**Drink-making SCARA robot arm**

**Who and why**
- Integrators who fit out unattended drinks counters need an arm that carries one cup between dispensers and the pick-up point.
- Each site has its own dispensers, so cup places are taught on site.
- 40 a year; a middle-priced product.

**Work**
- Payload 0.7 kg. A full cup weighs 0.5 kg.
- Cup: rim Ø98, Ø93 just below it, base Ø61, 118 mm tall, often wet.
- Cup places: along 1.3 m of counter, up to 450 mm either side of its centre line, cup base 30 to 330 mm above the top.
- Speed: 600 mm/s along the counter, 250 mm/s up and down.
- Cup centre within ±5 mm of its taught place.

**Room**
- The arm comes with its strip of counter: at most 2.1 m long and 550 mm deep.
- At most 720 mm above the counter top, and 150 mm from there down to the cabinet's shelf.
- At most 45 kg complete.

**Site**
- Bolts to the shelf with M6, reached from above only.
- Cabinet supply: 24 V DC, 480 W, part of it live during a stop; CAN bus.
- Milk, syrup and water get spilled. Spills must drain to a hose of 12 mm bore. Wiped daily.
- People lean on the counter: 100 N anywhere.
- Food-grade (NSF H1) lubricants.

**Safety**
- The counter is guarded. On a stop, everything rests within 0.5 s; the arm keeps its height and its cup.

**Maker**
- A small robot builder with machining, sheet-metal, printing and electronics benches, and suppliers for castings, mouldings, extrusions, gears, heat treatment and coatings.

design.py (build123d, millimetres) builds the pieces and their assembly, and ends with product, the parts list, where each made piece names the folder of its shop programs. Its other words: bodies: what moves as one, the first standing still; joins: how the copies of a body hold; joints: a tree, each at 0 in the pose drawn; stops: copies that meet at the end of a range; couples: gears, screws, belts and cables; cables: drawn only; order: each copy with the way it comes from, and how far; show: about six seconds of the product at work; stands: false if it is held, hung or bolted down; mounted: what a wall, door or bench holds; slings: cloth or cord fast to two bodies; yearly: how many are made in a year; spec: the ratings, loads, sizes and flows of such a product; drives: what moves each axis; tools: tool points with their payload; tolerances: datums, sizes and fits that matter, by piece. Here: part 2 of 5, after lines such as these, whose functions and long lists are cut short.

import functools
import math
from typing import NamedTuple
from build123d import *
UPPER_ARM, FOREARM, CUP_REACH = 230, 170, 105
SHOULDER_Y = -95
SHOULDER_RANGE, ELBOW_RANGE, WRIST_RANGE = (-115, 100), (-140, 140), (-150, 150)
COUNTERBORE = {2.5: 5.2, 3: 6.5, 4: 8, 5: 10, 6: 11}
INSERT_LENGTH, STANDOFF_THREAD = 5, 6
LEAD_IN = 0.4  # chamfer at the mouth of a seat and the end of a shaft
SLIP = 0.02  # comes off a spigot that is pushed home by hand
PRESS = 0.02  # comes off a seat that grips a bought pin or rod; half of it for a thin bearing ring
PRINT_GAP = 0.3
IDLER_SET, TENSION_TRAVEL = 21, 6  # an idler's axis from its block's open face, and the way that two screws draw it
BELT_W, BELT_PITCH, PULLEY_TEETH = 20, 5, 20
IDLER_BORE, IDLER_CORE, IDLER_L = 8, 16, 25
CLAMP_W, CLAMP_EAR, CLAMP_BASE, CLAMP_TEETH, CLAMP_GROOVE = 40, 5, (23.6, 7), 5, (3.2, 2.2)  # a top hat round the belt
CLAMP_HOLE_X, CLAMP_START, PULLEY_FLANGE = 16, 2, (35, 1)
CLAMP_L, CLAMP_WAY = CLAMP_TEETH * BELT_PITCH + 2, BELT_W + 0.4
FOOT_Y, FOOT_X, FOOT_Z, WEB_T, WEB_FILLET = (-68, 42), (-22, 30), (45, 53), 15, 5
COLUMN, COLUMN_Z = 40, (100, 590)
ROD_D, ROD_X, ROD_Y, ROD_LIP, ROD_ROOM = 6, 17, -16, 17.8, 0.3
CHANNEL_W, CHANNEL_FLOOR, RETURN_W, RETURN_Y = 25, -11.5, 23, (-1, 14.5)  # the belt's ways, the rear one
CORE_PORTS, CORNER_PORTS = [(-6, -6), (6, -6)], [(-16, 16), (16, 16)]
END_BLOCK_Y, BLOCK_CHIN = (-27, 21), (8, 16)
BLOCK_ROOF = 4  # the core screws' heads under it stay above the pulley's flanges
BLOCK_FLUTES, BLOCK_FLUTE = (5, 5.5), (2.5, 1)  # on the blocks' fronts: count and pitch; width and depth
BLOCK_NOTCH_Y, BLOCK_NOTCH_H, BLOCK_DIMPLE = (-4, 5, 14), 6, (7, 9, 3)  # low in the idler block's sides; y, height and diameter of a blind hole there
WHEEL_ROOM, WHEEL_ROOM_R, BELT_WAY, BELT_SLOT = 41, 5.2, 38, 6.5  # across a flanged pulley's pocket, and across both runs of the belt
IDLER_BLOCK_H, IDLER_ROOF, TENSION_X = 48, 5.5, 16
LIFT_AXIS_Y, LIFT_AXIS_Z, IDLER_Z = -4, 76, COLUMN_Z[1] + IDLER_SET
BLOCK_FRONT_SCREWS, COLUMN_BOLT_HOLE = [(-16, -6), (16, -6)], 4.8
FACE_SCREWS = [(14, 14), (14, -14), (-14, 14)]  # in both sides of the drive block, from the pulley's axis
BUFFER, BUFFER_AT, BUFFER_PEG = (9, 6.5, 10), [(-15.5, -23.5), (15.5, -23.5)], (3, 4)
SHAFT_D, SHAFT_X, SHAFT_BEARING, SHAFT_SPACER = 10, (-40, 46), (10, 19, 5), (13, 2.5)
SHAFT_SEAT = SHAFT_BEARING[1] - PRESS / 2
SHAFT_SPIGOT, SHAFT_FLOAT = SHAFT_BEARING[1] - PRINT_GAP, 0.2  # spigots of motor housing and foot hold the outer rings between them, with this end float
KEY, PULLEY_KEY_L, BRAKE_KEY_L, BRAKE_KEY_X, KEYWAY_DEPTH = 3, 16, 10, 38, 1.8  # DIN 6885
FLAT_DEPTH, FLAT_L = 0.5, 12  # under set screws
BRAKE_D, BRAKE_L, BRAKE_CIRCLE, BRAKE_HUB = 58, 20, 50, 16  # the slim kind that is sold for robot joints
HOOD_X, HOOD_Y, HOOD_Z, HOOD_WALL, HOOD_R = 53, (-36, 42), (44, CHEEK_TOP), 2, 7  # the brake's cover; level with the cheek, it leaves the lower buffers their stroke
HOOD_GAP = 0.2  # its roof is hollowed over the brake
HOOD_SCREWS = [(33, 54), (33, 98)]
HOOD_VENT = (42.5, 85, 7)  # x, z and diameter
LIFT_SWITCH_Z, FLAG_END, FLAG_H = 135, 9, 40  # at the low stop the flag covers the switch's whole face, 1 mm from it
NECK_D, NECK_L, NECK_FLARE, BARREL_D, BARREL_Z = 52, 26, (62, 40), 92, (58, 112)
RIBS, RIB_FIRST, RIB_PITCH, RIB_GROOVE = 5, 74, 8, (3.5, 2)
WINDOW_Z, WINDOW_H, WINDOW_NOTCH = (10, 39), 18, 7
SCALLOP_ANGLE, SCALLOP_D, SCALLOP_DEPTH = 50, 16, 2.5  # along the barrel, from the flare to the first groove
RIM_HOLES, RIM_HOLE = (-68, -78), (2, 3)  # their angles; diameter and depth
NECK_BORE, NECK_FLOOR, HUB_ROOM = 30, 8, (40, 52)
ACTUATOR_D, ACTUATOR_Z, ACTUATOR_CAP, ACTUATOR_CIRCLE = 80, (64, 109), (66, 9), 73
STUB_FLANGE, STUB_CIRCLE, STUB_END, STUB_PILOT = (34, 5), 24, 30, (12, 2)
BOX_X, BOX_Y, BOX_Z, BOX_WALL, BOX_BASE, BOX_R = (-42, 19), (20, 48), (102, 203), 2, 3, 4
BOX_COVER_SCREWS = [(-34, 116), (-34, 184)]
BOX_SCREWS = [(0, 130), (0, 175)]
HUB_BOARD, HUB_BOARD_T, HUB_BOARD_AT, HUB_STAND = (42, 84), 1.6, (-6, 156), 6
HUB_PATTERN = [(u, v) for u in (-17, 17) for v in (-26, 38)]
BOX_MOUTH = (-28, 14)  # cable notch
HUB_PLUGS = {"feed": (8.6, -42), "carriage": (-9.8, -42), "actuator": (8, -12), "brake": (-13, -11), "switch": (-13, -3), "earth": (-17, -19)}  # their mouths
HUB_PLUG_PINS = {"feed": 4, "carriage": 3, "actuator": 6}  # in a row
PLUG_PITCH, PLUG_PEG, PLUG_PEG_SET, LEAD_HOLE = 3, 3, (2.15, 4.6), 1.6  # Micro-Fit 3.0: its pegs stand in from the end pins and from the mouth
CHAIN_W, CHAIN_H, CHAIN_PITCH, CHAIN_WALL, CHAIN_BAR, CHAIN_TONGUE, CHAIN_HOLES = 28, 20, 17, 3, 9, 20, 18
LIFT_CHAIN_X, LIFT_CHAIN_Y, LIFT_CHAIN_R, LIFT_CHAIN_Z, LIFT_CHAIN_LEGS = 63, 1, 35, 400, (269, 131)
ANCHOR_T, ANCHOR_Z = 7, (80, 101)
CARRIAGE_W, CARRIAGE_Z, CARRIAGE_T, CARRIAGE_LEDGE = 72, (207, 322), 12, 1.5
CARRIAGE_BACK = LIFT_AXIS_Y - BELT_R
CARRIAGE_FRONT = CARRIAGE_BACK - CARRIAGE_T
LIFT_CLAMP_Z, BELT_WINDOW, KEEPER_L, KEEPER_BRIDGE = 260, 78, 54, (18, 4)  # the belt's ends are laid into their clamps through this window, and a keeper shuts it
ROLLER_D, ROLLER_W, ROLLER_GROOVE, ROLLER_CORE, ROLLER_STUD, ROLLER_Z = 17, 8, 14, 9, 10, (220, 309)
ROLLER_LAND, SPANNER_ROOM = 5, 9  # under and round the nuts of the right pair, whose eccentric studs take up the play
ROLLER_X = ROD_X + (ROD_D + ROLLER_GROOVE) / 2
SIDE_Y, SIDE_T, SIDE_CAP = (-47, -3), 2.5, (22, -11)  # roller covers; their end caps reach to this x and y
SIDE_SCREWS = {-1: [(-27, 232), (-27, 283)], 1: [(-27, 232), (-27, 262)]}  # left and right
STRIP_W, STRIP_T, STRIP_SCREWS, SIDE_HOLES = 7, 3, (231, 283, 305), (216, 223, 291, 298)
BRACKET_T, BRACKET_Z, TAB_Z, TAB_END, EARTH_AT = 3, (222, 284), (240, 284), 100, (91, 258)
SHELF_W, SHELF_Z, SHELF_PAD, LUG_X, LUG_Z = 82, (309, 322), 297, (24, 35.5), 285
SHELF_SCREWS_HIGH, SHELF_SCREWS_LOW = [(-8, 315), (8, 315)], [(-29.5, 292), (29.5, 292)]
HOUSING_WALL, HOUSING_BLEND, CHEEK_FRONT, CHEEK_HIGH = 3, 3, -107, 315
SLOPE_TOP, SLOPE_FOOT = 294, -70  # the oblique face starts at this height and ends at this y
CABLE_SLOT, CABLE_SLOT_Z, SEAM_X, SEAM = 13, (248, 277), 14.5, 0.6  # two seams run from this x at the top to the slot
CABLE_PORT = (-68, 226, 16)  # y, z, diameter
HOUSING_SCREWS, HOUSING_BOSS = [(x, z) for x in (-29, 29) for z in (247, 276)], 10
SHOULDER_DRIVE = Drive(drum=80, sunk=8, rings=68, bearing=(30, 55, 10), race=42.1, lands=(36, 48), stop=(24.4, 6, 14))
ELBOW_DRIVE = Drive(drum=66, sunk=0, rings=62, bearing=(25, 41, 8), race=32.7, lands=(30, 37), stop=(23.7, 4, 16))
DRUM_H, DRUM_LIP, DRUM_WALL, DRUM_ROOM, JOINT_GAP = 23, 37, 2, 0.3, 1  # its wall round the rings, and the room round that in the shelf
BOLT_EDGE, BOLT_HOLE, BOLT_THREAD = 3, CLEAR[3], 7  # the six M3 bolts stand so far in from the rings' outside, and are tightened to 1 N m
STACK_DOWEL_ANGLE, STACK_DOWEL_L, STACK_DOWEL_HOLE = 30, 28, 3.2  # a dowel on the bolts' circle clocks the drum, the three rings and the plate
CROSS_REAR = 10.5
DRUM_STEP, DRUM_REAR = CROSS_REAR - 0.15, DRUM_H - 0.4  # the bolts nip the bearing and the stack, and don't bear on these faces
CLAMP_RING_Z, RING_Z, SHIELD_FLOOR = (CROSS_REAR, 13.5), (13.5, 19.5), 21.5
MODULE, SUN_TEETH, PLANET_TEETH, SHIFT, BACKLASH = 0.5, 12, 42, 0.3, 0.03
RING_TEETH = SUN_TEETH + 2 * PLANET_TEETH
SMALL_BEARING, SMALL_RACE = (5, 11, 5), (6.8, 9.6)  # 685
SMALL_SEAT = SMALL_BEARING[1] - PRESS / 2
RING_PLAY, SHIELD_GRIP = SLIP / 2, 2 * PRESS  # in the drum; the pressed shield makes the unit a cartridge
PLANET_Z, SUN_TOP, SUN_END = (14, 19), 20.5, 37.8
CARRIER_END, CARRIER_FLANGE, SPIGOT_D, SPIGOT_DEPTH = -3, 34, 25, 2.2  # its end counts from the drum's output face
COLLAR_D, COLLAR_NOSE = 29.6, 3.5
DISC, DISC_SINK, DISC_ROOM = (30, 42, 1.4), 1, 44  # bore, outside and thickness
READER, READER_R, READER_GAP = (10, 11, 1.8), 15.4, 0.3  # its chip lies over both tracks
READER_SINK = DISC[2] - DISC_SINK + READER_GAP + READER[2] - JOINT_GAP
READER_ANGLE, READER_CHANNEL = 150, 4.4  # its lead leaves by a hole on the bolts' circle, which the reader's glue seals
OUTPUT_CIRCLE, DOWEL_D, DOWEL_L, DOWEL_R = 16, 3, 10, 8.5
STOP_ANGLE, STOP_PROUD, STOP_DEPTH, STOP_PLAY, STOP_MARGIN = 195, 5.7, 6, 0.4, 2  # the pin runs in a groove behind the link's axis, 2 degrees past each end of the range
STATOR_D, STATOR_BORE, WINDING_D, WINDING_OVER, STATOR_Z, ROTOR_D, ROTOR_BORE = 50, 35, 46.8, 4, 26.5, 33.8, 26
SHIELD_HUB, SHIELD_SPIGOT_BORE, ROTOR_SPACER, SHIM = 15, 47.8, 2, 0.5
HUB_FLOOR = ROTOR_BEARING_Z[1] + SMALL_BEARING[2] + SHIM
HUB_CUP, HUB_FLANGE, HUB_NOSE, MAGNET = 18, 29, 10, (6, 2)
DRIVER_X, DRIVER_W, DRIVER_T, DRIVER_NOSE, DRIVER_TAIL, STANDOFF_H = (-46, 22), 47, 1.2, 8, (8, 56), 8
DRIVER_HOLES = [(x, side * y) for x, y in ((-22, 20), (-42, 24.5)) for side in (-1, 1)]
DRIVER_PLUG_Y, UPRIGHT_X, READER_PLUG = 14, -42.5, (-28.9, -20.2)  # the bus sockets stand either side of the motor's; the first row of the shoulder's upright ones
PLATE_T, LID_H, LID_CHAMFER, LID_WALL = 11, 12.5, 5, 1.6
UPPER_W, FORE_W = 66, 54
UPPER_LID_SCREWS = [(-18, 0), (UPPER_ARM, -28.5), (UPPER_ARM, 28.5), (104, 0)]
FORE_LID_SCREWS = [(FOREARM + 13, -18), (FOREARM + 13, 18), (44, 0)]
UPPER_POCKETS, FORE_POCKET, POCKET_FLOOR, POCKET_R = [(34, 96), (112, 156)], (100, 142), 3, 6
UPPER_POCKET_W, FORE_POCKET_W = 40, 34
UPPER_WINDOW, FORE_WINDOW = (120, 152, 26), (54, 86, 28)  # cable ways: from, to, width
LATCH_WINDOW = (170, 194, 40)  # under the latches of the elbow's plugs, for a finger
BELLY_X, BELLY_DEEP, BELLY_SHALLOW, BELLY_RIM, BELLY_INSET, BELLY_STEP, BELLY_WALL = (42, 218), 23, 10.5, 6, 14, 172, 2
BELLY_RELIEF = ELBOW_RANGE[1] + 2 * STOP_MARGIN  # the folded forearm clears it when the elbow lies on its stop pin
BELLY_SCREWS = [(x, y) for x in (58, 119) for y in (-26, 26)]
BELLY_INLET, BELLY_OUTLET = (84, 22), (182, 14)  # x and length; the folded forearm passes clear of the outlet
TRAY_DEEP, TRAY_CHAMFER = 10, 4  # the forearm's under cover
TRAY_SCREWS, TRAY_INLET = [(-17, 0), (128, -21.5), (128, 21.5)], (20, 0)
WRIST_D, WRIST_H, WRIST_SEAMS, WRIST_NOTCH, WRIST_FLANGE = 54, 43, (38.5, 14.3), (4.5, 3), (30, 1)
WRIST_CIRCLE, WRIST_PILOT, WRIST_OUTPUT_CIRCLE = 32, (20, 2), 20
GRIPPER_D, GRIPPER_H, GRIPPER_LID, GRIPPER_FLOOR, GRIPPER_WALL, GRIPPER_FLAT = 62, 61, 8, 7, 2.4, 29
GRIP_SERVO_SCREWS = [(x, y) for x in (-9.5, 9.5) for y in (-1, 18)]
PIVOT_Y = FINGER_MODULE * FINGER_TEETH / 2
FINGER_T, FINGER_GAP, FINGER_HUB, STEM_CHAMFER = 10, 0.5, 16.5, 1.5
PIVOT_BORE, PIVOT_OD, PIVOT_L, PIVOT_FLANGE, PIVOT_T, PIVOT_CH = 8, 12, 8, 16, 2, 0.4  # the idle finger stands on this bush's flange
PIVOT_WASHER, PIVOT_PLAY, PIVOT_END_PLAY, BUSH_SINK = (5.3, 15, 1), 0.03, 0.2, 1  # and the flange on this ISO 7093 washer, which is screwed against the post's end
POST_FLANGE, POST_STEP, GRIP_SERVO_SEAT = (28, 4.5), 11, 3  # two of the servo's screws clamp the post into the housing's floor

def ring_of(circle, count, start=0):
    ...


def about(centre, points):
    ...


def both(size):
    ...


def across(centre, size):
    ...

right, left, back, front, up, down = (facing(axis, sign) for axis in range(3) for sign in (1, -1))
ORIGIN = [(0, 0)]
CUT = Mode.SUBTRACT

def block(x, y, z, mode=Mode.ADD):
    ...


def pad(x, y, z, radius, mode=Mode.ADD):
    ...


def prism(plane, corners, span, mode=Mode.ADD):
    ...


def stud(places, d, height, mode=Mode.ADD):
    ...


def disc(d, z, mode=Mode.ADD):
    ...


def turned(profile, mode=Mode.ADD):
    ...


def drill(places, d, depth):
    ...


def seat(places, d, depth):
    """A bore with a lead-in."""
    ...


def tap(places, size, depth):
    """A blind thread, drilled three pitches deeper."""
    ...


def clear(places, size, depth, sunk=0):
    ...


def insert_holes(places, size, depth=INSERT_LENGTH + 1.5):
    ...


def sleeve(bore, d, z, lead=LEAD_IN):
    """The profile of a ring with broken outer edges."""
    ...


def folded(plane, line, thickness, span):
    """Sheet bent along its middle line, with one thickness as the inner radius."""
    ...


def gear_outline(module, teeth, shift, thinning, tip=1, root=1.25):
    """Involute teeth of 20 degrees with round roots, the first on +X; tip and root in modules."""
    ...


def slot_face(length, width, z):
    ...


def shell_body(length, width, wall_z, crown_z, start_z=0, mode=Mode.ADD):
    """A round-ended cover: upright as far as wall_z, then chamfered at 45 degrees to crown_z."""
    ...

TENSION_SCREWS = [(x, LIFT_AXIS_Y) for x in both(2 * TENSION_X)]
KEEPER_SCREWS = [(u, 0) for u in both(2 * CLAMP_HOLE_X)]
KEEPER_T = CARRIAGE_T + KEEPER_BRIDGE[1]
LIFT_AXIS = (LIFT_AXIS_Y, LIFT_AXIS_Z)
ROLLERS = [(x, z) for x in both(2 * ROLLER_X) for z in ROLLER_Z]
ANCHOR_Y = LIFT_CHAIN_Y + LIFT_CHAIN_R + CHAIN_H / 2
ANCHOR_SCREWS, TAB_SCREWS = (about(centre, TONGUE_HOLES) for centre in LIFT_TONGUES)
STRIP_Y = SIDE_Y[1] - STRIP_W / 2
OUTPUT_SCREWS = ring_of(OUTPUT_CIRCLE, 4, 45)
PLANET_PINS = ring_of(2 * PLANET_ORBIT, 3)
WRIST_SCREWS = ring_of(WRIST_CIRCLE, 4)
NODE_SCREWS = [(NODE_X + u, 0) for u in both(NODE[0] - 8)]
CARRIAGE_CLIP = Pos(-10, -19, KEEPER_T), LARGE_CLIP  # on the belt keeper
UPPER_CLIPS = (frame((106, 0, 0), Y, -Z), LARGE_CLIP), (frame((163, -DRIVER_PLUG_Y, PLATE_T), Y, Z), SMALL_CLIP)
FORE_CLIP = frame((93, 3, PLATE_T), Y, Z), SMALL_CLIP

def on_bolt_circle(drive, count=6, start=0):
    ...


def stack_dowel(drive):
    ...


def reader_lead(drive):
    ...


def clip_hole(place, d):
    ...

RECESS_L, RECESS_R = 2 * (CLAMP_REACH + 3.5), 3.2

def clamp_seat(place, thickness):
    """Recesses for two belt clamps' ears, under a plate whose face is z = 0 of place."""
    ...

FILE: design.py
def block_flutes(z):
    count, pitch = BLOCK_FLUTES
    for k in range(count):
        block(across(pitch * (k - (count - 1) / 2), BLOCK_FLUTE[0]), (END_BLOCK_Y[0], END_BLOCK_Y[0] + BLOCK_FLUTE[1]), z, CUT)


def make_drive_block():
    z, y, half = (FOOT_Z[1], COLUMN_Z[0]), END_BLOCK_Y, COLUMN / 2
    with BuildPart() as body:
        prism(Plane.YZ, [(y[0] + BLOCK_CHIN[0], z[0]), (y[1], z[0]), (y[1], z[1]), (y[0], z[1]), (y[0], z[0] + BLOCK_CHIN[1])], both(COLUMN))
        block_flutes(z)
        pad(both(IDLER_L), across(LIFT_AXIS_Y, WHEEL_ROOM), (z[0], z[1] - BLOCK_ROOF), WHEEL_ROOM_R, CUT)
        for run in across(LIFT_AXIS_Y, BELT_WAY - BELT_SLOT):
            pad(both(RETURN_W), across(run, BELT_SLOT), (z[1] - BLOCK_ROOF - 0.5, z[1]), 2.2, CUT)
        seat(right(half, [LIFT_AXIS]) + left(-half, [LIFT_AXIS]), SHAFT_SEAT, half)
        drill(right(half, about(LIFT_AXIS, FACE_SCREWS)) + left(-half, about(LIFT_AXIS, FACE_SCREWS)), 4, half)
        clear(up(z[1], CORE_PORTS), 5, BLOCK_ROOF)
        clear(up(z[1], CORNER_PORTS), 4, z[1] - z[0])
        tap(down(z[0], BLOCK_FRONT_SCREWS), 4, 8)
        drill(up(z[1], BUFFER_AT), BUFFER_PEG[0], BUFFER_PEG[1] + 0.5)
    return body.part


def make_idler_block():
    """Drawn on top of the column; a second one lies at the track's near end."""
    z = (COLUMN_Z[1], COLUMN_Z[1] + IDLER_BLOCK_H)
    with BuildPart() as body:
        block(both(COLUMN), END_BLOCK_Y, z)
        block_flutes(z)
        for face, x in zip((left, right), both(COLUMN)):
            with BuildSketch(Plane.YZ.offset(x)):
                with Locations(*[(y, z[0]) for y in BLOCK_NOTCH_Y]):
                    SlotOverall(2 * BLOCK_NOTCH_H, BLOCK_FLUTE[0], rotation=90)
            extrude(amount=BLOCK_FLUTE[1], both=True, mode=CUT)
            drill(face(x, [(BLOCK_DIMPLE[0], z[0] + BLOCK_DIMPLE[1])]), BLOCK_DIMPLE[2], BLOCK_DIMPLE[2])
        pad(both(IDLER_L + 0.2), across(LIFT_AXIS_Y, WHEEL_ROOM), (z[0], z[1] - IDLER_ROOF), WHEEL_ROOM_R, CUT)
        with BuildSketch(Plane.YZ):
            with Locations((LIFT_AXIS_Y, IDLER_Z)):
                SlotCenterToCenter(TENSION_TRAVEL, IDLER_BORE + 0.1, rotation=90)
        extrude(amount=COLUMN / 2, both=True, mode=CUT)
        clear(up(z[1], CORNER_PORTS), 4, IDLER_BLOCK_H)
        clear(up(z[1], TENSION_SCREWS), 4, z[1] - IDLER_Z)
        drill(down(z[0], BUFFER_AT), BUFFER_PEG[0], BUFFER_PEG[1] + 0.5)
    return body.part


IDLER_AXLE = sleeve(0, IDLER_BORE - SLIP, both(COLUMN))


def make_idler_axle():
    with BuildPart() as axle:
        turned(IDLER_AXLE)
        drill(back(IDLER_BORE / 2, [(0, z) for z in both(2 * TENSION_X)]), 4, IDLER_BORE)
    return axle.part


def keyway(z, length):
    with BuildSketch(Plane.YZ.offset(SHAFT_D / 2)) as outline:
        with Locations((0, z)):
            SlotOverall(length, KEY, rotation=90)
    extrude(outline.sketch, -KEYWAY_DEPTH, mode=CUT)


PULLEY_SHAFT = sleeve(0, SHAFT_D, SHAFT_X)
SHAFT_SPACER_PROFILE = sleeve(SHAFT_D + 0.1, SHAFT_SPACER[0], (0, SHAFT_SPACER[1]), 0.2)
STUB_Z = (ACTUATOR_Z[0] - 1 - STUB_FLANGE[1], ACTUATOR_Z[0] - 1)
STUB_SHAFT = [(0, STUB_END), (SHAFT_D - 2 * LEAD_IN, STUB_END), (SHAFT_D - SLIP, STUB_END + LEAD_IN), (SHAFT_D - SLIP, STUB_Z[0]), (STUB_FLANGE[0], STUB_Z[0]), (STUB_FLANGE[0], STUB_Z[1]),
              (STUB_PILOT[0] - SLIP, STUB_Z[1]), *sleeve(0, STUB_PILOT[0] - SLIP, (0, STUB_Z[1] + STUB_PILOT[1]))[3:]]


def make_pulley_shaft():
    with BuildPart() as shaft:
        turned(PULLEY_SHAFT)
        keyway(0, PULLEY_KEY_L)
        keyway(BRAKE_KEY_X, BRAKE_KEY_L)
        block((SHAFT_D / 2 - FLAT_DEPTH, SHAFT_D), both(SHAFT_D), (SHAFT_X[0], SHAFT_X[0] + FLAT_L), CUT)
    return shaft.part


def make_stub_shaft():
    with BuildPart() as stub:
        turned(STUB_SHAFT)
        block((SHAFT_D / 2 - FLAT_DEPTH, SHAFT_D), both(SHAFT_D), (STUB_END, STUB_END + FLAT_L), CUT)
        clear(up(STUB_Z[1], ring_of(STUB_CIRCLE, 4, 45)), 3, STUB_FLANGE[1])
    return stub.part


def make_turned(profile):
    with BuildPart() as piece:
        turned(profile)
    return piece.part


def make_shaft_spacer():
    return make_turned(SHAFT_SPACER_PROFILE)


NECK_SCREWS = [(-u, v) for u, v in FACE_SCREWS]
ACTUATOR_SCREWS = ring_of(ACTUATOR_CIRCLE, 6, 30)


def make_motor_housing():
    bore, spigot = ACTUATOR_D + 2 * PRINT_GAP, SHAFT_SPIGOT
    with BuildPart() as housing:
        with BuildSketch(Plane.XZ):
            with BuildLine():
                neck = Polyline((spigot / 2, -1), (spigot / 2, 0), (NECK_D / 2, 0), (NECK_D / 2, NECK_L))
                flare = TangentArc(neck @ 1, (NECK_FLARE[0] / 2, NECK_FLARE[1]), tangent=(0, 1))
                rest = [(BARREL_D, BARREL_Z[0]), (BARREL_D, BARREL_Z[1] - 1), (BARREL_D - 2, BARREL_Z[1]), (bore, BARREL_Z[1]), (bore, ACTUATOR_Z[0]), (HUB_ROOM[0], ACTUATOR_Z[0]),
                        HUB_ROOM, (NECK_BORE, HUB_ROOM[1] - 5), (NECK_BORE, NECK_FLOOR), (spigot - 3, NECK_FLOOR), (spigot - 3, -1), (spigot, -1)]
                Polyline(flare @ 1, *[(d / 2, z) for d, z in rest])
            make_face()
            with Locations(*[(BARREL_D / 2, RIB_FIRST + RIB_PITCH * k) for k in range(RIBS)]):
                Rectangle(2 * RIB_GROOVE[1], RIB_GROOVE[0], mode=CUT)
        revolve(axis=Axis.Z)
        block((0, BARREL_D), both(WINDOW_H), WINDOW_Z, CUT)
        drill(right(BARREL_D / 2, [(0, WINDOW_Z[1])]), WINDOW_NOTCH, BARREL_D / 2)
        stud(up(NECK_FLARE[1], ring_of(BARREL_D + SCALLOP_D - 2 * SCALLOP_DEPTH, 1, SCALLOP_ANGLE)), SCALLOP_D, RIB_FIRST - NECK_FLARE[1], CUT)
        drill(up(BARREL_Z[1], [ring_of((BARREL_D + bore) / 2 - 1, 1, angle)[0] for angle in RIM_HOLES]), *RIM_HOLE)
        block(both(NECK_D), (-NECK_D, FOOT_Z[1] + PRINT_GAP - LIFT_AXIS_Z), (0, PRINT_GAP - FOOT_X[0] - COLUMN / 2), CUT)  # clears the foot's flange
        clear(up(ACTUATOR_Z[0], NECK_SCREWS), 4, ACTUATOR_Z[0], sunk=ACTUATOR_Z[0] - NECK_FLOOR)
        insert_holes(up(ACTUATOR_Z[0], ACTUATOR_SCREWS), 3)
        clear(up(ACTUATOR_Z[0], ACTUATOR_SCREWS), 3, ACTUATOR_Z[0] - NECK_FLARE[1])
    return housing.part


def make_brake_cover():
    """It also anchors the lift's cable chain."""
    depth, side = HOOD_X - FOOT_X[1], Plane.YZ.offset(FOOT_X[1])
    reach = LIFT_CHAIN_X + CHAIN_W / 2
    with BuildPart() as cover:
        for wall, mode in ((0, Mode.ADD), (HOOD_WALL, CUT)):
            with BuildSketch(side):
                with Locations((sum(HOOD_Y) / 2, sum(HOOD_Z) / 2)):
                    RectangleRounded(HOOD_Y[1] - HOOD_Y[0] - 2 * wall, HOOD_Z[1] - HOOD_Z[0] - 2 * wall, HOOD_R - wall)
            extrude(amount=depth - wall, mode=mode)
        stud(right(FOOT_X[1], [LIFT_AXIS]), BRAKE_D + 2 * HOOD_GAP, depth - HOOD_WALL, CUT)
        stud(right(FOOT_X[1], HOOD_SCREWS), 8, depth)
        block((FOOT_X[1], reach), (HOOD_Y[1] - 0.5, ANCHOR_Y + ANCHOR_T), ANCHOR_Z)
        block((reach - CHAIN_W, reach), (ANCHOR_Y, ANCHOR_Y + ANCHOR_T), (ANCHOR_Z[1], LIFT_CHAIN_Z - LIFT_CHAIN_LEGS[0]))
        clear(right(HOOD_X, HOOD_SCREWS), 3, depth, sunk=4)
        insert_holes(front(ANCHOR_Y, ANCHOR_SCREWS), 3, ANCHOR_T)
        drill(back(HOOD_Y[1], [(FOOT_X[1] + 9, LIFT_AXIS_Z - 8)]), 6, HOOD_WALL)  # for the brake's lead
        drill(front(HOOD_Y[0], [HOOD_VENT[:2]]), HOOD_VENT[2], HOOD_WALL)
    return cover.part


def box_outline(inset):
    with BuildSketch(Plane.XZ) as outline:
        with Locations((sum(BOX_X) / 2, sum(BOX_Z) / 2)):
            RectangleRounded(BOX_X[1] - BOX_X[0] - 2 * inset, BOX_Z[1] - BOX_Z[0] - 2 * inset, BOX_R - inset)
    return outline.sketch


BOX_FLOOR = BOX_Y[0] + BOX_BASE


def make_box_base():
    posts = about(HUB_BOARD_AT, HUB_PATTERN)
    with BuildPart() as base:
        extrude(Pos(0, BOX_FLOOR) * box_outline(0), BOX_BASE)
        chamfer(base.edges().group_by(Axis.Y)[0], 1)
        stud(back(BOX_FLOOR, posts), 8, HUB_STAND)
        insert_holes(back(BOX_FLOOR + HUB_STAND, posts), 3)
        clear(back(BOX_FLOOR, BOX_SCREWS), 4, BOX_BASE)
        clear(back(BOX_FLOOR, BOX_COVER_SCREWS), 3, BOX_BASE)
    return base.part


def make_box_cover():
    depth = BOX_Y[1] - BOX_FLOOR
    with BuildPart() as cover:
        extrude(Pos(0, BOX_Y[1]) * box_outline(0), depth)
        chamfer(cover.edges().group_by(Axis.Y)[-1], 1)
        extrude(Pos(0, BOX_Y[1] - BOX_WALL) * box_outline(BOX_WALL), depth, mode=CUT)
        stud(back(BOX_FLOOR, BOX_COVER_SCREWS), 9, depth - 1)
        insert_holes(front(BOX_FLOOR, BOX_COVER_SCREWS), 3, 8)
        block(BOX_MOUTH, (BOX_FLOOR, BOX_Y[1] - BOX_WALL), (BOX_Z[0], BOX_Z[0] + BOX_WALL), CUT)
    return cover.part


def plug_pegs(pins):
    """A row of three pins has one peg, in the middle."""
    return [(u, PLUG_PEG_SET[1]) for u in (both(PLUG_PITCH * (pins - 1) - 2 * PLUG_PEG_SET[0]) if pins > 3 else [0])]


def make_hub_board():
    with BuildPart() as board:
        pad(both(HUB_BOARD[0]), both(HUB_BOARD[1]), (0, HUB_BOARD_T), 2)
        drill(up(HUB_BOARD_T, HUB_PATTERN), 3.2, HUB_BOARD_T)
        drill(up(HUB_BOARD_T, [p for plug, pins in HUB_PLUG_PINS.items() for p in about(HUB_PLUGS[plug], plug_pegs(pins))]), PLUG_PEG, HUB_BOARD_T)
        drill(up(HUB_BOARD_T, [HUB_PLUGS["earth"]]), LEAD_HOLE, HUB_BOARD_T)
    return board.part


# ---- Carriage
def make_carriage_plate():
    clamps = Pos(0, CARRIAGE_BACK, LIFT_CLAMP_Z) * Rot(90, 0, 0)
    with BuildPart() as plate:
        block(both(CARRIAGE_W), (CARRIAGE_FRONT, CARRIAGE_BACK), CARRIAGE_Z)
        block(both(CARRIAGE_W), (CARRIAGE_FRONT, CARRIAGE_FRONT + CARRIAGE_LEDGE), (LUG_Z, CARRIAGE_Z[1]), CUT)  # the shelf's lugs stand on this ledge
        drill(back(CARRIAGE_BACK, ROLLERS[:2]), 5, CARRIAGE_T)
        drill(back(CARRIAGE_BACK, ROLLERS[2:]), 5.1, CARRIAGE_T)
        with BuildSketch(Plane.XZ.offset(ROLLER_LAND - CARRIAGE_BACK)):
            with Locations(*[(CARRIAGE_W / 2, z) for z in CARRIAGE_Z]):
                RectangleRounded(CARRIAGE_W - 2 * (ROLLER_X - SPANNER_ROOM), 2 * (ROLLER_Z[0] + SPANNER_ROOM - CARRIAGE_Z[0]), 6.5)
        extrude(amount=CARRIAGE_T, mode=CUT)
        clear(back(CARRIAGE_BACK, SHELF_SCREWS_HIGH), 5, CARRIAGE_T, sunk=5.5)
        clear(back(CARRIAGE_BACK, SHELF_SCREWS_LOW), 5, CARRIAGE_T)
        clear(back(CARRIAGE_BACK, HOUSING_SCREWS), 3, CARRIAGE_T)
        clamp_seat(clamps, CARRIAGE_T)
        block(both(2 * CLAMP_HOLE_X), (CARRIAGE_BACK - CLAMP_EAR, CARRIAGE_BACK), across(LIFT_CLAMP_Z, RECESS_L), CUT)
        with BuildSketch(Plane(clamps)):
            RectangleRounded(CLAMP_WAY, BELT_WINDOW, RECESS_R)
        extrude(amount=CARRIAGE_T, mode=CUT)
        drill([clamps * p for p in up(CARRIAGE_T, KEEPER_SCREWS)], 4, CARRIAGE_T)
        tap(right(CARRIAGE_W / 2, SIDE_SCREWS[1]) + left(-CARRIAGE_W / 2, SIDE_SCREWS[-1]), 3, 10.5)
    return plate.part


def make_belt_keeper():
    """It fills the middle of the carriage's window, and lies on the back of the belt's two ends at z = 0."""
    with BuildPart() as keeper:
        with BuildSketch(Plane.XY.offset(CARRIAGE_T)) as cross:
            Rectangle(BELT_W, KEEPER_L)
            Rectangle(CLAMP_W + 2, KEEPER_BRIDGE[0])
            fillet(cross.vertices().sort_by_distance((0, 0, 0))[:4], 4.2)
        extrude(amount=KEEPER_BRIDGE[1])
        block(both(BELT_W), both(KEEPER_L), (0, CARRIAGE_T))
        clear(up(KEEPER_T, KEEPER_SCREWS), 4, KEEPER_BRIDGE[1])
        tap([clip_hole(*CARRIAGE_CLIP)], 4, 8)
    return keeper.part


def make_roller_cover(side):
    inner, outer = side * CARRIAGE_W / 2, side * (CARRIAGE_W / 2 + SIDE_T)
    face = right if side > 0 else left
    with BuildPart() as cover:
        block((inner, outer), SIDE_Y, CARRIAGE_Z)
        for z in ((CARRIAGE_Z[0], CARRIAGE_Z[0] + SIDE_T), (CARRIAGE_Z[1] - SIDE_T, CARRIAGE_Z[1])):
            block((side * SIDE_CAP[0], inner), (CARRIAGE_BACK + PRINT_GAP, SIDE_CAP[1]), z)
        for z in ROLLER_Z:
            block((inner, inner + side), [ROD_Y + y for y in both(ROLLER_W + 2)], (z - 6, z + 6), CUT)  # clears a roller at any setting
        clear(face(outer, SIDE_SCREWS[side]), 3, SIDE_T)
        clear(face(outer, [(STRIP_Y, z) for z in STRIP_SCREWS + SIDE_HOLES]), 2.5, SIDE_T)
    return cover.part


STRIP_Z = (CARRIAGE_Z[0] + 1, CARRIAGE_Z[1] - 1)


def make_cover_strip():
    """Stiffens the left roller cover's free edge. Drawn flat."""
    with BuildPart() as strip:
        pad(both(STRIP_W), STRIP_Z, (0, STRIP_T), 1)
        drill(up(STRIP_T, [(0, z) for z in STRIP_SCREWS]), 2.5, STRIP_T)
    return strip.part


def make_home_flag():
    """The right roller cover's strip, with a vane that passes over the lift's home switch. Drawn flat."""
    with BuildPart() as flag:
        pad(both(STRIP_W), STRIP_Z, (0, STRIP_T), 1)
        pad((-STRIP_W / 2, FLAG_END - STRIP_Y), (STRIP_Z[0], STRIP_Z[0] + FLAG_H), (0, STRIP_T), 1)
        drill(up(STRIP_T, [(0, z) for z in STRIP_SCREWS]), 2.5, STRIP_T)
    return flag.part


BRACKET_X, TAB_Y = CARRIAGE_W / 2 + SIDE_T, LIFT_CHAIN_Y - LIFT_CHAIN_R - CHAIN_H / 2
BRACKET_LINE = [(BRACKET_X + BRACKET_T / 2, SIDE_SCREWS[1][0][0] + 8), (BRACKET_X + BRACKET_T / 2, TAB_Y - BRACKET_T / 2), (TAB_END, TAB_Y - BRACKET_T / 2)]


def make_chain_bracket():
    with BuildPart() as bracket:
        folded(Plane.XY, BRACKET_LINE, BRACKET_T, BRACKET_Z)
        block((LIFT_CHAIN_X - 6, TAB_END), (TAB_Y - BRACKET_T, TAB_Y), (BRACKET_Z[0], TAB_Z[0]), CUT)
        fillet(bracket.edges().filter_by(Axis.Y).group_by(Axis.X)[-1], 6)
        clear(right(BRACKET_X + BRACKET_T, SIDE_SCREWS[1]), 3, BRACKET_T)
        drill(back(TAB_Y, TAB_SCREWS), 3, BRACKET_T)
        drill(back(TAB_Y, [EARTH_AT]), 4, BRACKET_T)
    return bracket.part


def nose(width, rear, z, mode=Mode.ADD):
    """Round about the shoulder's axis, and straight from there back to y = rear."""
    with BuildSketch(Plane.XY.offset(z[0])) as outline:
        with Locations((0, SHOULDER_Y)):
            Circle(width / 2)
            Rectangle(width, rear - SHOULDER_Y, align=(Align.CENTER, Align.MIN))
    extrude(outline.sketch, z[1] - z[0], mode=mode)


SHELF_BACK = CARRIAGE_FRONT + CARRIAGE_LEDGE
WELL_D, WELL_FLOOR = SHOULDER_DRIVE.rings + 2 * (DRUM_WALL + DRUM_ROOM), SHELF_Z[1] - SHOULDER_DRIVE.sunk  # for the drum's spigot


def on_shelf(points):
    """Places of the joint drive's own pattern, seen on the shelf."""
    return [(-y, SHOULDER_Y - x) for x, y in points]


def stack_holes(drive, level, depth, placed=list):
    """For a joint drive's bolts, its dowel and the lead of its output encoder."""
    drill(up(level, placed(on_bolt_circle(drive) + reader_lead(drive))), BOLT_HOLE, depth)
    drill(up(level, placed(stack_dowel(drive))), STACK_DOWEL_HOLE, depth)


def make_shelf():
    with BuildPart() as shelf:
        nose(SHELF_W, SIDE_Y[0] - 0.5, SHELF_Z)
        nose(2 * LUG_X[1], SHELF_BACK, (SHELF_PAD, SHELF_Z[1]))
        for side in (-1, 1):
            block([side * x for x in LUG_X], (SIDE_Y[0], SHELF_BACK), (LUG_Z, SHELF_PAD))
            block((side * (SHELF_W / 2 - HOUSING_WALL - PRINT_GAP), side * SHELF_W), (CHEEK_FRONT - 6, SHELF_BACK), (SHELF_Z[0], CHEEK_HIGH), CUT)
        seat(up(SHELF_Z[1], on_shelf(ORIGIN)), WELL_D, SHOULDER_DRIVE.sunk)
        seat(up(WELL_FLOOR, on_shelf(ORIGIN)) + down(SHELF_PAD, on_shelf(ORIGIN)), STATOR_D, WELL_FLOOR - SHELF_PAD)
        stack_holes(SHOULDER_DRIVE, WELL_FLOOR, WELL_FLOOR - SHELF_PAD, on_shelf)
        tap(down(SHELF_PAD, on_shelf(DRIVER_HOLES)), 2.5, STANDOFF_THREAD + 1)
        tap(back(SHELF_BACK, SHELF_SCREWS_HIGH), 5, 12.5)
        drill(back(SHELF_BACK, SHELF_SCREWS_LOW), 5, SHELF_BACK - SIDE_Y[0])
    return shelf.part


def make_shoulder_housing():
    half, tip, rear = SHELF_W / 2, SHOULDER_Y - SHELF_W / 2, SIDE_Y[0] - 0.5
    bottom, top = CARRIAGE_Z[0], SHELF_Z[0] - PRINT_GAP
    lean = (SLOPE_FOOT - tip) / (SLOPE_TOP - bottom)

    def solid(inset):
        shift = inset * math.hypot(1, lean)
        with BuildPart() as outer:
            nose(SHELF_W - 2 * inset, rear + (inset > 1), (bottom + inset, CHEEK_HIGH - PRINT_GAP + inset))
            prism(Plane.YZ, [(tip + shift - lean, SLOPE_TOP + 1), (SLOPE_FOOT + shift, bottom), (tip - 1, bottom)], both(2 * SHELF_W), CUT)
            if not inset:
                fillet(outer.edges().group_by(Axis.Z)[0].sort_by(Axis.Y)[:-1], HOUSING_BLEND)
        return outer.part

    with BuildPart() as seams:
        for side in (-1, 1):
            line = [(side * SEAM_X, top), (side * (CABLE_SLOT / 2 - SEAM), CABLE_SLOT_Z[1] - CABLE_SLOT)]
            prism(Plane.XZ, about((-SEAM / 2, 0), line) + about((SEAM / 2, 0), line[::-1]), (-SHOULDER_Y, -tip))
        add(solid(SEAM), mode=CUT)
    with BuildPart() as housing:
        add(solid(0))
        add(solid(HOUSING_WALL), mode=CUT)
        block(both(SHELF_W), (tip, CHEEK_FRONT), (top, CHEEK_HIGH), CUT)
        block(both(SHELF_W - 2 * HOUSING_WALL), (tip, rear), (top, CHEEK_HIGH), CUT)
        block(both(2 * LUG_X[1]), (rear - 1, CARRIAGE_FRONT), (bottom, bottom + HOUSING_WALL))
        for x, z in HOUSING_SCREWS:
            side, boss = math.copysign(1, x), (z - HOUSING_BOSS / 2, z + HOUSING_BOSS / 2)
            block((x - side * HOUSING_BOSS / 2, side * LUG_X[1]), (rear - 1, CARRIAGE_FRONT), boss)
            block((x - side * HOUSING_BOSS / 2, side * (half - 1)), (rear - HOUSING_BOSS, rear), boss)
        insert_holes(back(CARRIAGE_FRONT, HOUSING_SCREWS), 3, 9)
        with BuildSketch(Plane.XZ.offset(-SHOULDER_Y)):
            with Locations((0, sum(CABLE_SLOT_Z) / 2)):
                SlotOverall(CABLE_SLOT_Z[1] - CABLE_SLOT_Z[0], CABLE_SLOT, rotation=90)
        extrude(amount=half, mode=CUT)
        drill(right(half, [CABLE_PORT[:2]]), CABLE_PORT[2], 2 * HOUSING_WALL)
        add(seams.part, mode=CUT)
    return housing.part


# ---- Joint drive
def bearing_z(drive):
    return CROSS_REAR - drive.bearing[2], CROSS_REAR


def drum_profile(drive):
    face, rear, step, bore, land = -drive.sunk, DRUM_REAR, DRUM_STEP, drive.bearing[1], bearing_z(drive)[0]
    outside, lip = sleeve(0, drive.drum, (face, face + rear))[1:5], [(DRUM_LIP, land)]
    if drive.sunk:  # a spigot behind, and a thick front wall that is relieved for the bearing's inner ring
        spigot = drive.rings + 2 * DRUM_WALL
        outside += [(spigot, face + rear), *sleeve(0, spigot, (face, rear))[3:5]]
        lip = [(drive.lands[1], land), (drive.lands[1], land - 1), (DRUM_LIP, land - 1)]
    return [(DRUM_LIP, face), *outside, (drive.rings + 2 * LEAD_IN, rear), (drive.rings, rear - LEAD_IN), (drive.rings, step),
            (bore + 2 * LEAD_IN, step), (bore, step - LEAD_IN), (bore, land), *lip]


def stop_place(drive):
    return ring_of(2 * drive.stop[0], 1, STOP_ANGLE)[0]

def reader_place(drive):
    """The middle of the reader's face."""
    return Rot(0, 0, READER_ANGLE) * Pos(READER_R + READER[0] / 2, 0, READER_SINK - READER[2] - drive.sunk)


def drum_body(drive):
    face, lead = -drive.sunk, drive.rings / 2 - BOLT_EDGE
    turned(drum_profile(drive))
    seat(down(face, [stop_place(drive)]), drive.stop[1] - PRESS, CROSS_REAR - face)
    with BuildSketch(Plane.XY.offset(face).rotated((0, 0, READER_ANGLE))) as pocket:
        RectangleRounded(READER_R + READER[0] + 0.1, READER[1] + 0.2, 1.6, align=(Align.MIN, Align.CENTER))
        SlotCenterPoint((lead / 2, 0), (lead, 0), READER_CHANNEL)
    extrude(pocket.sketch, READER_SINK, mode=CUT)
    drill(down(face, reader_lead(drive)), BOLT_HOLE, CROSS_REAR - face)


def make_shoulder_drum():
    """Its face looks up, so the holes of bolts and dowel are blind."""
    dowel = up(DRUM_STEP, stack_dowel(SHOULDER_DRIVE))
    with BuildPart() as drum:
        drum_body(SHOULDER_DRIVE)
        tap(up(DRUM_STEP, on_bolt_circle(SHOULDER_DRIVE)), 3, BOLT_THREAD)
        drill(dowel, DOWEL_D - PRESS, DRUM_STEP + 0.5)
        drill(dowel, DOWEL_D - 0.2, DRUM_STEP + 2.5)
    return drum.part


def make_elbow_drum():
    with BuildPart() as drum:
        drum_body(ELBOW_DRIVE)
        drill(down(0, on_bolt_circle(ELBOW_DRIVE)), 3, CROSS_REAR)
        seat(down(0, stack_dowel(ELBOW_DRIVE)), DOWEL_D - PRESS, CROSS_REAR)
    return drum.part


def clamp_ring_profile(drive):
    return sleeve(drive.lands[1], drive.rings - 0.2, CLAMP_RING_Z)


def make_clamp_ring(drive):
    with BuildPart() as ring:
        turned(clamp_ring_profile(drive))
        stack_holes(drive, CLAMP_RING_Z[1], DRUM_H)
    return ring.part


@functools.cache
def ring_gaps():
    return gear_outline(MODULE, RING_TEETH, -SHIFT, -BACKLASH, tip=1.25, root=0.95).rotate(Axis.Z, 180 / RING_TEETH)


def ring_blank(drive):
    return sleeve(MODULE * (RING_TEETH - 2 * SHIFT - 1.8), drive.rings - RING_PLAY, RING_Z)


def make_ring_gear(drive):
    with BuildPart() as ring:
        turned(ring_blank(drive))
        extrude(ring_gaps(), DRUM_H, dir=(0, 0, 1), mode=CUT)
        stack_holes(drive, RING_Z[1], DRUM_H)
    return ring.part


def make_planet():
    face = PLANET_Z[1] - PLANET_Z[0]
    with BuildPart() as planet:
        extrude(gear_outline(MODULE, PLANET_TEETH, -SHIFT, BACKLASH), face, dir=(0, 0, 1))
        seat(up(face, ORIGIN), SMALL_SEAT, face)
    return planet.part


SUN_TIP, SUN_FLAT = MODULE * (SUN_TEETH + 2 + 2 * SHIFT), SMALL_BEARING[0] / 2 - FLAT_DEPTH


def make_sun_shaft():
    d = SMALL_BEARING[0]
    with BuildPart() as sun:
        extrude(Pos(0, 0, PLANET_Z[0]) * gear_outline(MODULE, SUN_TEETH, SHIFT, BACKLASH), SUN_TOP - SHIM - PLANET_Z[0], dir=(0, 0, 1))
        turned([(SUN_TIP - 2 * MODULE, PLANET_Z[0]), (SUN_TIP + MODULE, PLANET_Z[0]), (SUN_TIP + MODULE, PLANET_Z[0] + 1.5 * MODULE)], CUT)  # leads the teeth into the planets
        turned([(0, SUN_TOP - SHIM), (d, SUN_TOP - SHIM), *sleeve(0, d, (0, SUN_END))[3:]])
        block((SUN_FLAT, d), both(d), (SHIELD_TOP, SUN_END), CUT)
    return sun.part


def carrier_blank(drive):
    bore, land, start = drive.bearing[0], drive.lands[0], bearing_z(drive)[0] + 0.5
    profile = sleeve(0, SPIGOT_D, (CARRIER_END - drive.sunk, 0))[:3]
    if bore > SPIGOT_D:  # the bearing's seat ends short of the collar
        profile += sleeve(SPIGOT_D, bore, (start, 0))[:3]
    profile += [(bore, CROSS_REAR), (land, CROSS_REAR)]
    if land < CARRIER_FLANGE:  # the flange stands clear of the bearing's outer ring
        profile += [(land, CROSS_REAR + 0.5), (CARRIER_FLANGE, CROSS_REAR + 0.5)]
    return profile + [(profile[-1][0], PLANET_Z[1]), (0, PLANET_Z[1])]


def make_carrier(drive):
    end = CARRIER_END - drive.sunk
    with BuildPart() as carrier:
        turned(carrier_blank(drive))
        disc(drive.rings, (RING_Z[0], PLANET_Z[1]), CUT)
        stud(up(RING_Z[0], PLANET_PINS), SMALL_RACE[0], PLANET_Z[0] - RING_Z[0])
        stud(up(RING_Z[0], PLANET_PINS), SMALL_BEARING[0] - SLIP, PLANET_Z[1] - RING_Z[0])
        chamfer(carrier.edges().group_by(Axis.Z)[-1], LEAD_IN)
        tap(down(end, OUTPUT_SCREWS), 4, 9)
        seat(down(end, [(DOWEL_R, 0)]), DOWEL_D, 6)
        drill(down(end, [(DOWEL_R, 0)]), DOWEL_D - 0.2, 8)
    return carrier.part


def collar_profile(drive):
    bore, z = SPIGOT_D - PRESS, (-JOINT_GAP - drive.sunk, bearing_z(drive)[0])
    outside = sleeve(bore, COLLAR_D, z, 0.2)[:5]
    if drive.sunk:  # it widens behind the encoder's reader
        outside[3:] = sleeve(COLLAR_D, drive.lands[0], (z[0] + COLLAR_NOSE, z[1]), 0.2)[:5]
    return [(bore, z[1] - 0.2), *outside, (SPIGOT_D + 0.4, z[1])]


def make_collar(drive):
    """The output screws clamp it and the bearing's inner ring between link and carrier."""
    return make_turned(collar_profile(drive))


# The two spacers between the rotor's bearings are ground to length together; the inner one takes the force that presses the hub on
OUTER_SPACER, INNER_SPACER = (SMALL_RACE[1] - 0.6, SMALL_BEARING[1] - 0.1), (SMALL_BEARING[0] + 0.1, SMALL_RACE[0])


def make_rotor_spacer(diameters):
    return make_turned(sleeve(*diameters, (0, ROTOR_SPACER), 0.1))


SHIELD_TOP = HUB_FLOOR - SHIM


def shield_profile(drive):
    rim, spigot = drive.rings + SHIELD_GRIP, STATOR_D - SLIP
    return [*sleeve(SMALL_RACE[1], rim, (RING_Z[1], 0))[:3], (rim, DRUM_H), (spigot, DRUM_H), (spigot, STATOR_Z - 0.3), (spigot - 0.6, STATOR_Z),
            (SHIELD_HUB, STATOR_Z), (SHIELD_HUB, SHIELD_TOP), (SMALL_SEAT + 2 * LEAD_IN, SHIELD_TOP), (SMALL_SEAT, SHIELD_TOP - LEAD_IN), (SMALL_SEAT, SUN_TOP), (SMALL_RACE[1], SUN_TOP)]


def make_end_shield(drive):
    """Carries the rotor's bearings; its spigot centres the gearing in the stator's seat and is the stator's shoulder."""
    with BuildPart() as shield:
        turned(shield_profile(drive))
        turned([(SHIELD_HUB, SHIELD_FLOOR), (SHIELD_SPIGOT_BORE, SHIELD_FLOOR), (SHIELD_SPIGOT_BORE, STATOR_Z), (SHIELD_HUB, STATOR_Z)], CUT)
        stack_holes(drive, DRUM_H, DRUM_H)
    return shield.part


def hub_top(stack):
    return STATOR_Z + stack + WINDING_OVER + 1.5


HUB_PILOT = 2 * SUN_FLAT - 0.1  # the hole that the broach starts from


def hub_profile(stack):
    top, mouth, d = hub_top(stack), STATOR_Z - 1, ROTOR_BORE - 0.03
    return [(HUB_CUP, mouth), (HUB_FLANGE, mouth), (HUB_FLANGE, STATOR_Z), (d, STATOR_Z), *sleeve(HUB_NOSE, d, (0, top - 1.5))[3:], (HUB_NOSE, top), (MAGNET[0] + 0.1, top), (MAGNET[0] + 0.1, top - MAGNET[1]),
            (HUB_PILOT, top - MAGNET[1]), (HUB_PILOT, HUB_FLOOR), (HUB_CUP, HUB_FLOOR)]


@functools.cache
def hub_bore():
    with BuildSketch() as bore:
        Circle((SMALL_BEARING[0] - PRESS) / 2)
        with Locations((SUN_FLAT - PRESS / 2, 0)):
            Rectangle(HUB_NOSE, HUB_NOSE, align=(Align.MIN, Align.CENTER), mode=CUT)
    return bore.sketch


def make_rotor_hub(stack):
    """Its D-shaped bore is pressed over the flat of the sun's shaft."""
    with BuildPart() as hub:
        turned(hub_profile(stack))
        extrude(hub_bore(), hub_top(stack), mode=CUT)
    return hub.part


def driver_body():
    """Its parts lie on the side that faces the motor; the rotor's encoder chip is on the axis."""
    ear, flare = DRIVER_X[0] + DRIVER_TAIL[0], (DRIVER_TAIL[1] - DRIVER_W) / 2
    half = [(DRIVER_X[0], DRIVER_TAIL[1] / 2), (ear, DRIVER_TAIL[1] / 2), (ear + flare, DRIVER_W / 2), (DRIVER_X[1] - DRIVER_NOSE, DRIVER_W / 2), (DRIVER_X[1], DRIVER_W / 2 - DRIVER_NOSE)]
    prism(Plane.XY, [(x, -y) for x, y in half] + half[::-1], (0, DRIVER_T))
    drill(up(DRIVER_T, DRIVER_HOLES), 2.7, DRIVER_T)


def make_driver_board():
    """The elbow's: its three sockets lie along the tail, with their latches over the link's window."""
    with BuildPart() as board:
        driver_body()
        drill(up(DRIVER_T, [(DRIVER_X[0] + v, k * DRIVER_PLUG_Y + u) for k in (-1, 0, 1) for u, v in plug_pegs(3)]), PLUG_PEG, DRIVER_T)
    return board.part


def make_shoulder_driver_board():
    """Its three sockets stand on its back, and point down into the housing."""
    with BuildPart() as board:
        driver_body()
    return board.part


# ---- Links
def output_seat(face, level, drive, pin_angle, limits):
    """Where a link takes the carrier of the drive that turns it, that drive's stop pin, and the disc of its encoder."""
    seat(face(level, ORIGIN), SPIGOT_D + SLIP, SPIGOT_DEPTH)
    clear(face(level, OUTPUT_SCREWS), 4, PLATE_T)
    drill(face(level, [(DOWEL_R, 0)]), DOWEL_D, PLATE_T)
    with BuildSketch(Plane.XY.offset(level)) as recess:
        Circle(DISC_ROOM / 2)
        Circle(DISC[0] / 2 - SLIP, mode=CUT)
    extrude(recess.sketch, DISC_SINK, both=True, mode=CUT)
    with BuildSketch(Plane.XY.offset(level)) as groove:
        with BuildLine():
            path = CenterArc((0, 0), drive.stop[0], pin_angle - limits[1] - STOP_MARGIN, limits[1] - limits[0] + 2 * STOP_MARGIN)
        SlotArc(path, drive.stop[1] + STOP_PLAY)
    extrude(groove.sketch, STOP_DEPTH, both=True, mode=CUT)


def make_upper_arm():
    elbow = (UPPER_ARM, 0)
    with BuildPart() as plate:
        extrude(slot_face(UPPER_ARM, UPPER_W, 0), PLATE_T)
        for span in UPPER_POCKETS:
            pad(span, both(UPPER_POCKET_W), (POCKET_FLOOR, PLATE_T), POCKET_R, CUT)
        for window in (UPPER_WINDOW, LATCH_WINDOW):
            pad(window[:2], both(window[2]), (0, PLATE_T), POCKET_R, CUT)
        output_seat(down, 0, SHOULDER_DRIVE, -STOP_ANGLE, SHOULDER_RANGE)  # that drum stands upside down
        seat(up(PLATE_T, [elbow]) + down(0, [elbow]), STATOR_D, PLATE_T)
        stack_holes(ELBOW_DRIVE, PLATE_T, PLATE_T, functools.partial(about, elbow))
        drill(up(PLATE_T, about(elbow, DRIVER_HOLES)), 2.5, PLATE_T)
        drill(up(PLATE_T, UPPER_LID_SCREWS + BELLY_SCREWS), 3, PLATE_T)
        drill([clip_hole(*clip) for clip in UPPER_CLIPS], 4, PLATE_T)
    return plate.part


def make_forearm():
    wrist = (FOREARM, 0)
    with BuildPart() as plate:
        extrude(slot_face(FOREARM, FORE_W, 0), PLATE_T)
        pad(FORE_POCKET, both(FORE_POCKET_W), (POCKET_FLOOR, PLATE_T), POCKET_R, CUT)
        pad(FORE_WINDOW[:2], both(FORE_WINDOW[2]), (0, PLATE_T), POCKET_R, CUT)
        output_seat(up, PLATE_T, ELBOW_DRIVE, STOP_ANGLE, ELBOW_RANGE)
        seat(down(0, [wrist]), WRIST_PILOT[0], PLATE_T)
        clear(up(PLATE_T, about(wrist, WRIST_SCREWS)), 3, PLATE_T, sunk=4)
        drill(up(PLATE_T, FORE_LID_SCREWS + TRAY_SCREWS + NODE_SCREWS), 3, PLATE_T)
        drill([clip_hole(*FORE_CLIP)], 4, PLATE_T)
    return plate.part


LID_SEAT = 5  # a cover's thickness under its screws' heads


def link_cover(length, width, screws, drum=0):
    with BuildPart() as cover:
        shell_body(length, width, LID_H - LID_CHAMFER, LID_H)
        with BuildPart(mode=CUT):
            shell_body(length, width - 2 * LID_WALL, LID_H - LID_CHAMFER - 0.4 * LID_WALL, LID_H - LID_WALL, -1)
            stud(up(-1, screws), COUNTERBORE[3] + 2.4, LID_H + 1, CUT)
            if drum:
                disc(drum + 2 * (JOINT_GAP + LID_WALL), (-1, LID_H), CUT)
        if drum:
            disc(drum + 2 * JOINT_GAP, (0, LID_H), CUT)
        else:
            stud(up(0, [(length, 0)]), STATOR_D + 1, 1.5, CUT)  # clears the elbow's stator
            stud(up(LID_H - LID_WALL, about((length, 0), DRIVER_HOLES)), 8, 0.5, CUT)  # and the screws of its board
        clear(up(LID_H, screws), 3, LID_H, sunk=LID_H - LID_SEAT)
    return cover.part


def make_upper_cover():
    return link_cover(UPPER_ARM, UPPER_W, UPPER_LID_SCREWS)


def make_fore_cover():
    return link_cover(FOREARM, FORE_W, FORE_LID_SCREWS, ELBOW_DRIVE.drum)


def belly_body(wall):
    """The upper arm's under cover, or the room inside it. Its deep part clears the folded forearm."""
    half, lean = UPPER_W / 2 - wall, wall / 2
    x = (BELLY_X[0] + wall, BELLY_X[1] - wall)
    deep, shallow, rim, step = wall - BELLY_DEEP, wall - BELLY_SHALLOW, lean - BELLY_RIM, BELLY_STEP - wall
    with BuildPart() as belly:
        prism(Plane.YZ, [(-half, wall), (half, wall), (half, rim), (half - BELLY_INSET + lean, deep), (BELLY_INSET - half - lean, deep), (-half, rim)], x)
        prism(Plane.XZ, [(x[0], wall), (x[1], wall), (x[1], rim), (x[1] - BELLY_RIM, shallow), (step, shallow), (step, deep), (x[0] + BELLY_INSET - lean, deep), (x[0], rim)], both(UPPER_W), Mode.INTERSECT)
        stud(down(BELLY_WALL, [(UPPER_ARM, 0)]), ELBOW_DRIVE.drum + 2 * (JOINT_GAP + wall), BELLY_DEEP, CUT)
        for side in (-1, 1):
            with Locations(Pos(UPPER_ARM, 0, shallow) * Rot(0, 0, side * BELLY_RELIEF)):
                Box(FOREARM, FORE_W + 2 * (JOINT_GAP + wall), BELLY_DEEP, align=(Align.MIN, Align.CENTER, Align.MAX), mode=CUT)
    return belly.part


def make_upper_belly():
    with BuildPart() as belly:
        with BuildPart():
            stud(down(0, BELLY_SCREWS), COUNTERBORE[3] + 3.5, BELLY_DEEP)
            add(belly_body(0), mode=Mode.INTERSECT)
        add(belly_body(0).cut(belly_body(BELLY_WALL)))
        clear(down(-BELLY_DEEP, BELLY_SCREWS), 3, BELLY_DEEP, sunk=BELLY_DEEP - LID_SEAT)
        for (x, length), z in ((BELLY_INLET, -BELLY_DEEP), (BELLY_OUTLET, -BELLY_SHALLOW)):
            pad((x - length / 2, x + length / 2), both(15), (z, z + BELLY_WALL + 1), 5, CUT)
    return belly.part


def make_fore_belly():
    wrist = down(1, [(FOREARM, 0)])
    with BuildPart() as belly:
        shell_body(FOREARM, FORE_W, TRAY_CHAMFER - TRAY_DEEP, -TRAY_DEEP)
        with BuildPart(mode=CUT):
            shell_body(FOREARM, FORE_W - 2 * LID_WALL, TRAY_CHAMFER - TRAY_DEEP + 0.4 * LID_WALL, LID_WALL - TRAY_DEEP, 1)
            stud(down(1, TRAY_SCREWS), COUNTERBORE[3] + 2.4, TRAY_DEEP + 1, CUT)
            stud(wrist, WRIST_D + 2 * (JOINT_GAP + LID_WALL), TRAY_DEEP + 1, CUT)
        stud(wrist, WRIST_D + 2 * JOINT_GAP, TRAY_DEEP + 1, CUT)
        clear(down(-TRAY_DEEP, TRAY_SCREWS), 3, TRAY_DEEP, sunk=TRAY_DEEP - LID_SEAT)
        pad((TRAY_INLET[0] - 7, TRAY_INLET[0] + 15), both(14), (-TRAY_DEEP, -TRAY_DEEP / 2), 5, CUT)
        block((FOREARM - 36, FOREARM - 16), (-FORE_W / 2, -FORE_W / 2 + 5), (-6, 0), CUT)  # for the gripper's wires
    return belly.part


# ---- Gripper: the cup lies along +x
LID_Z = GRIPPER_H - GRIPPER_LID
SCREW_SEAT = LID_Z - 8.5
DRIVEN_PIVOT, IDLE_PIVOT = (0, -PIVOT_Y), (0, PIVOT_Y)
BUSH_SEAT, BUSH_Z = PIVOT_OD - 2 * PRESS, BUSH_SINK - FINGER_GAP - FINGER_T
JOURNAL_D, JOURNAL_Z = PIVOT_BORE - PIVOT_PLAY, across(BUSH_Z + PIVOT_L / 2, PIVOT_L + PIVOT_END_PLAY)
PIVOT_POST = [*sleeve(0, JOURNAL_D, JOURNAL_Z, 0.3)[:3], (JOURNAL_D, JOURNAL_Z[1]), (POST_STEP, JOURNAL_Z[1]), *sleeve(POST_STEP, POST_FLANGE[0], (0, POST_FLANGE[1]))[:5], (0, POST_FLANGE[1])]
POST_SCREWS = [(x, y - PIVOT_Y) for x, y in GRIP_SERVO_SCREWS if y > PIVOT_Y]
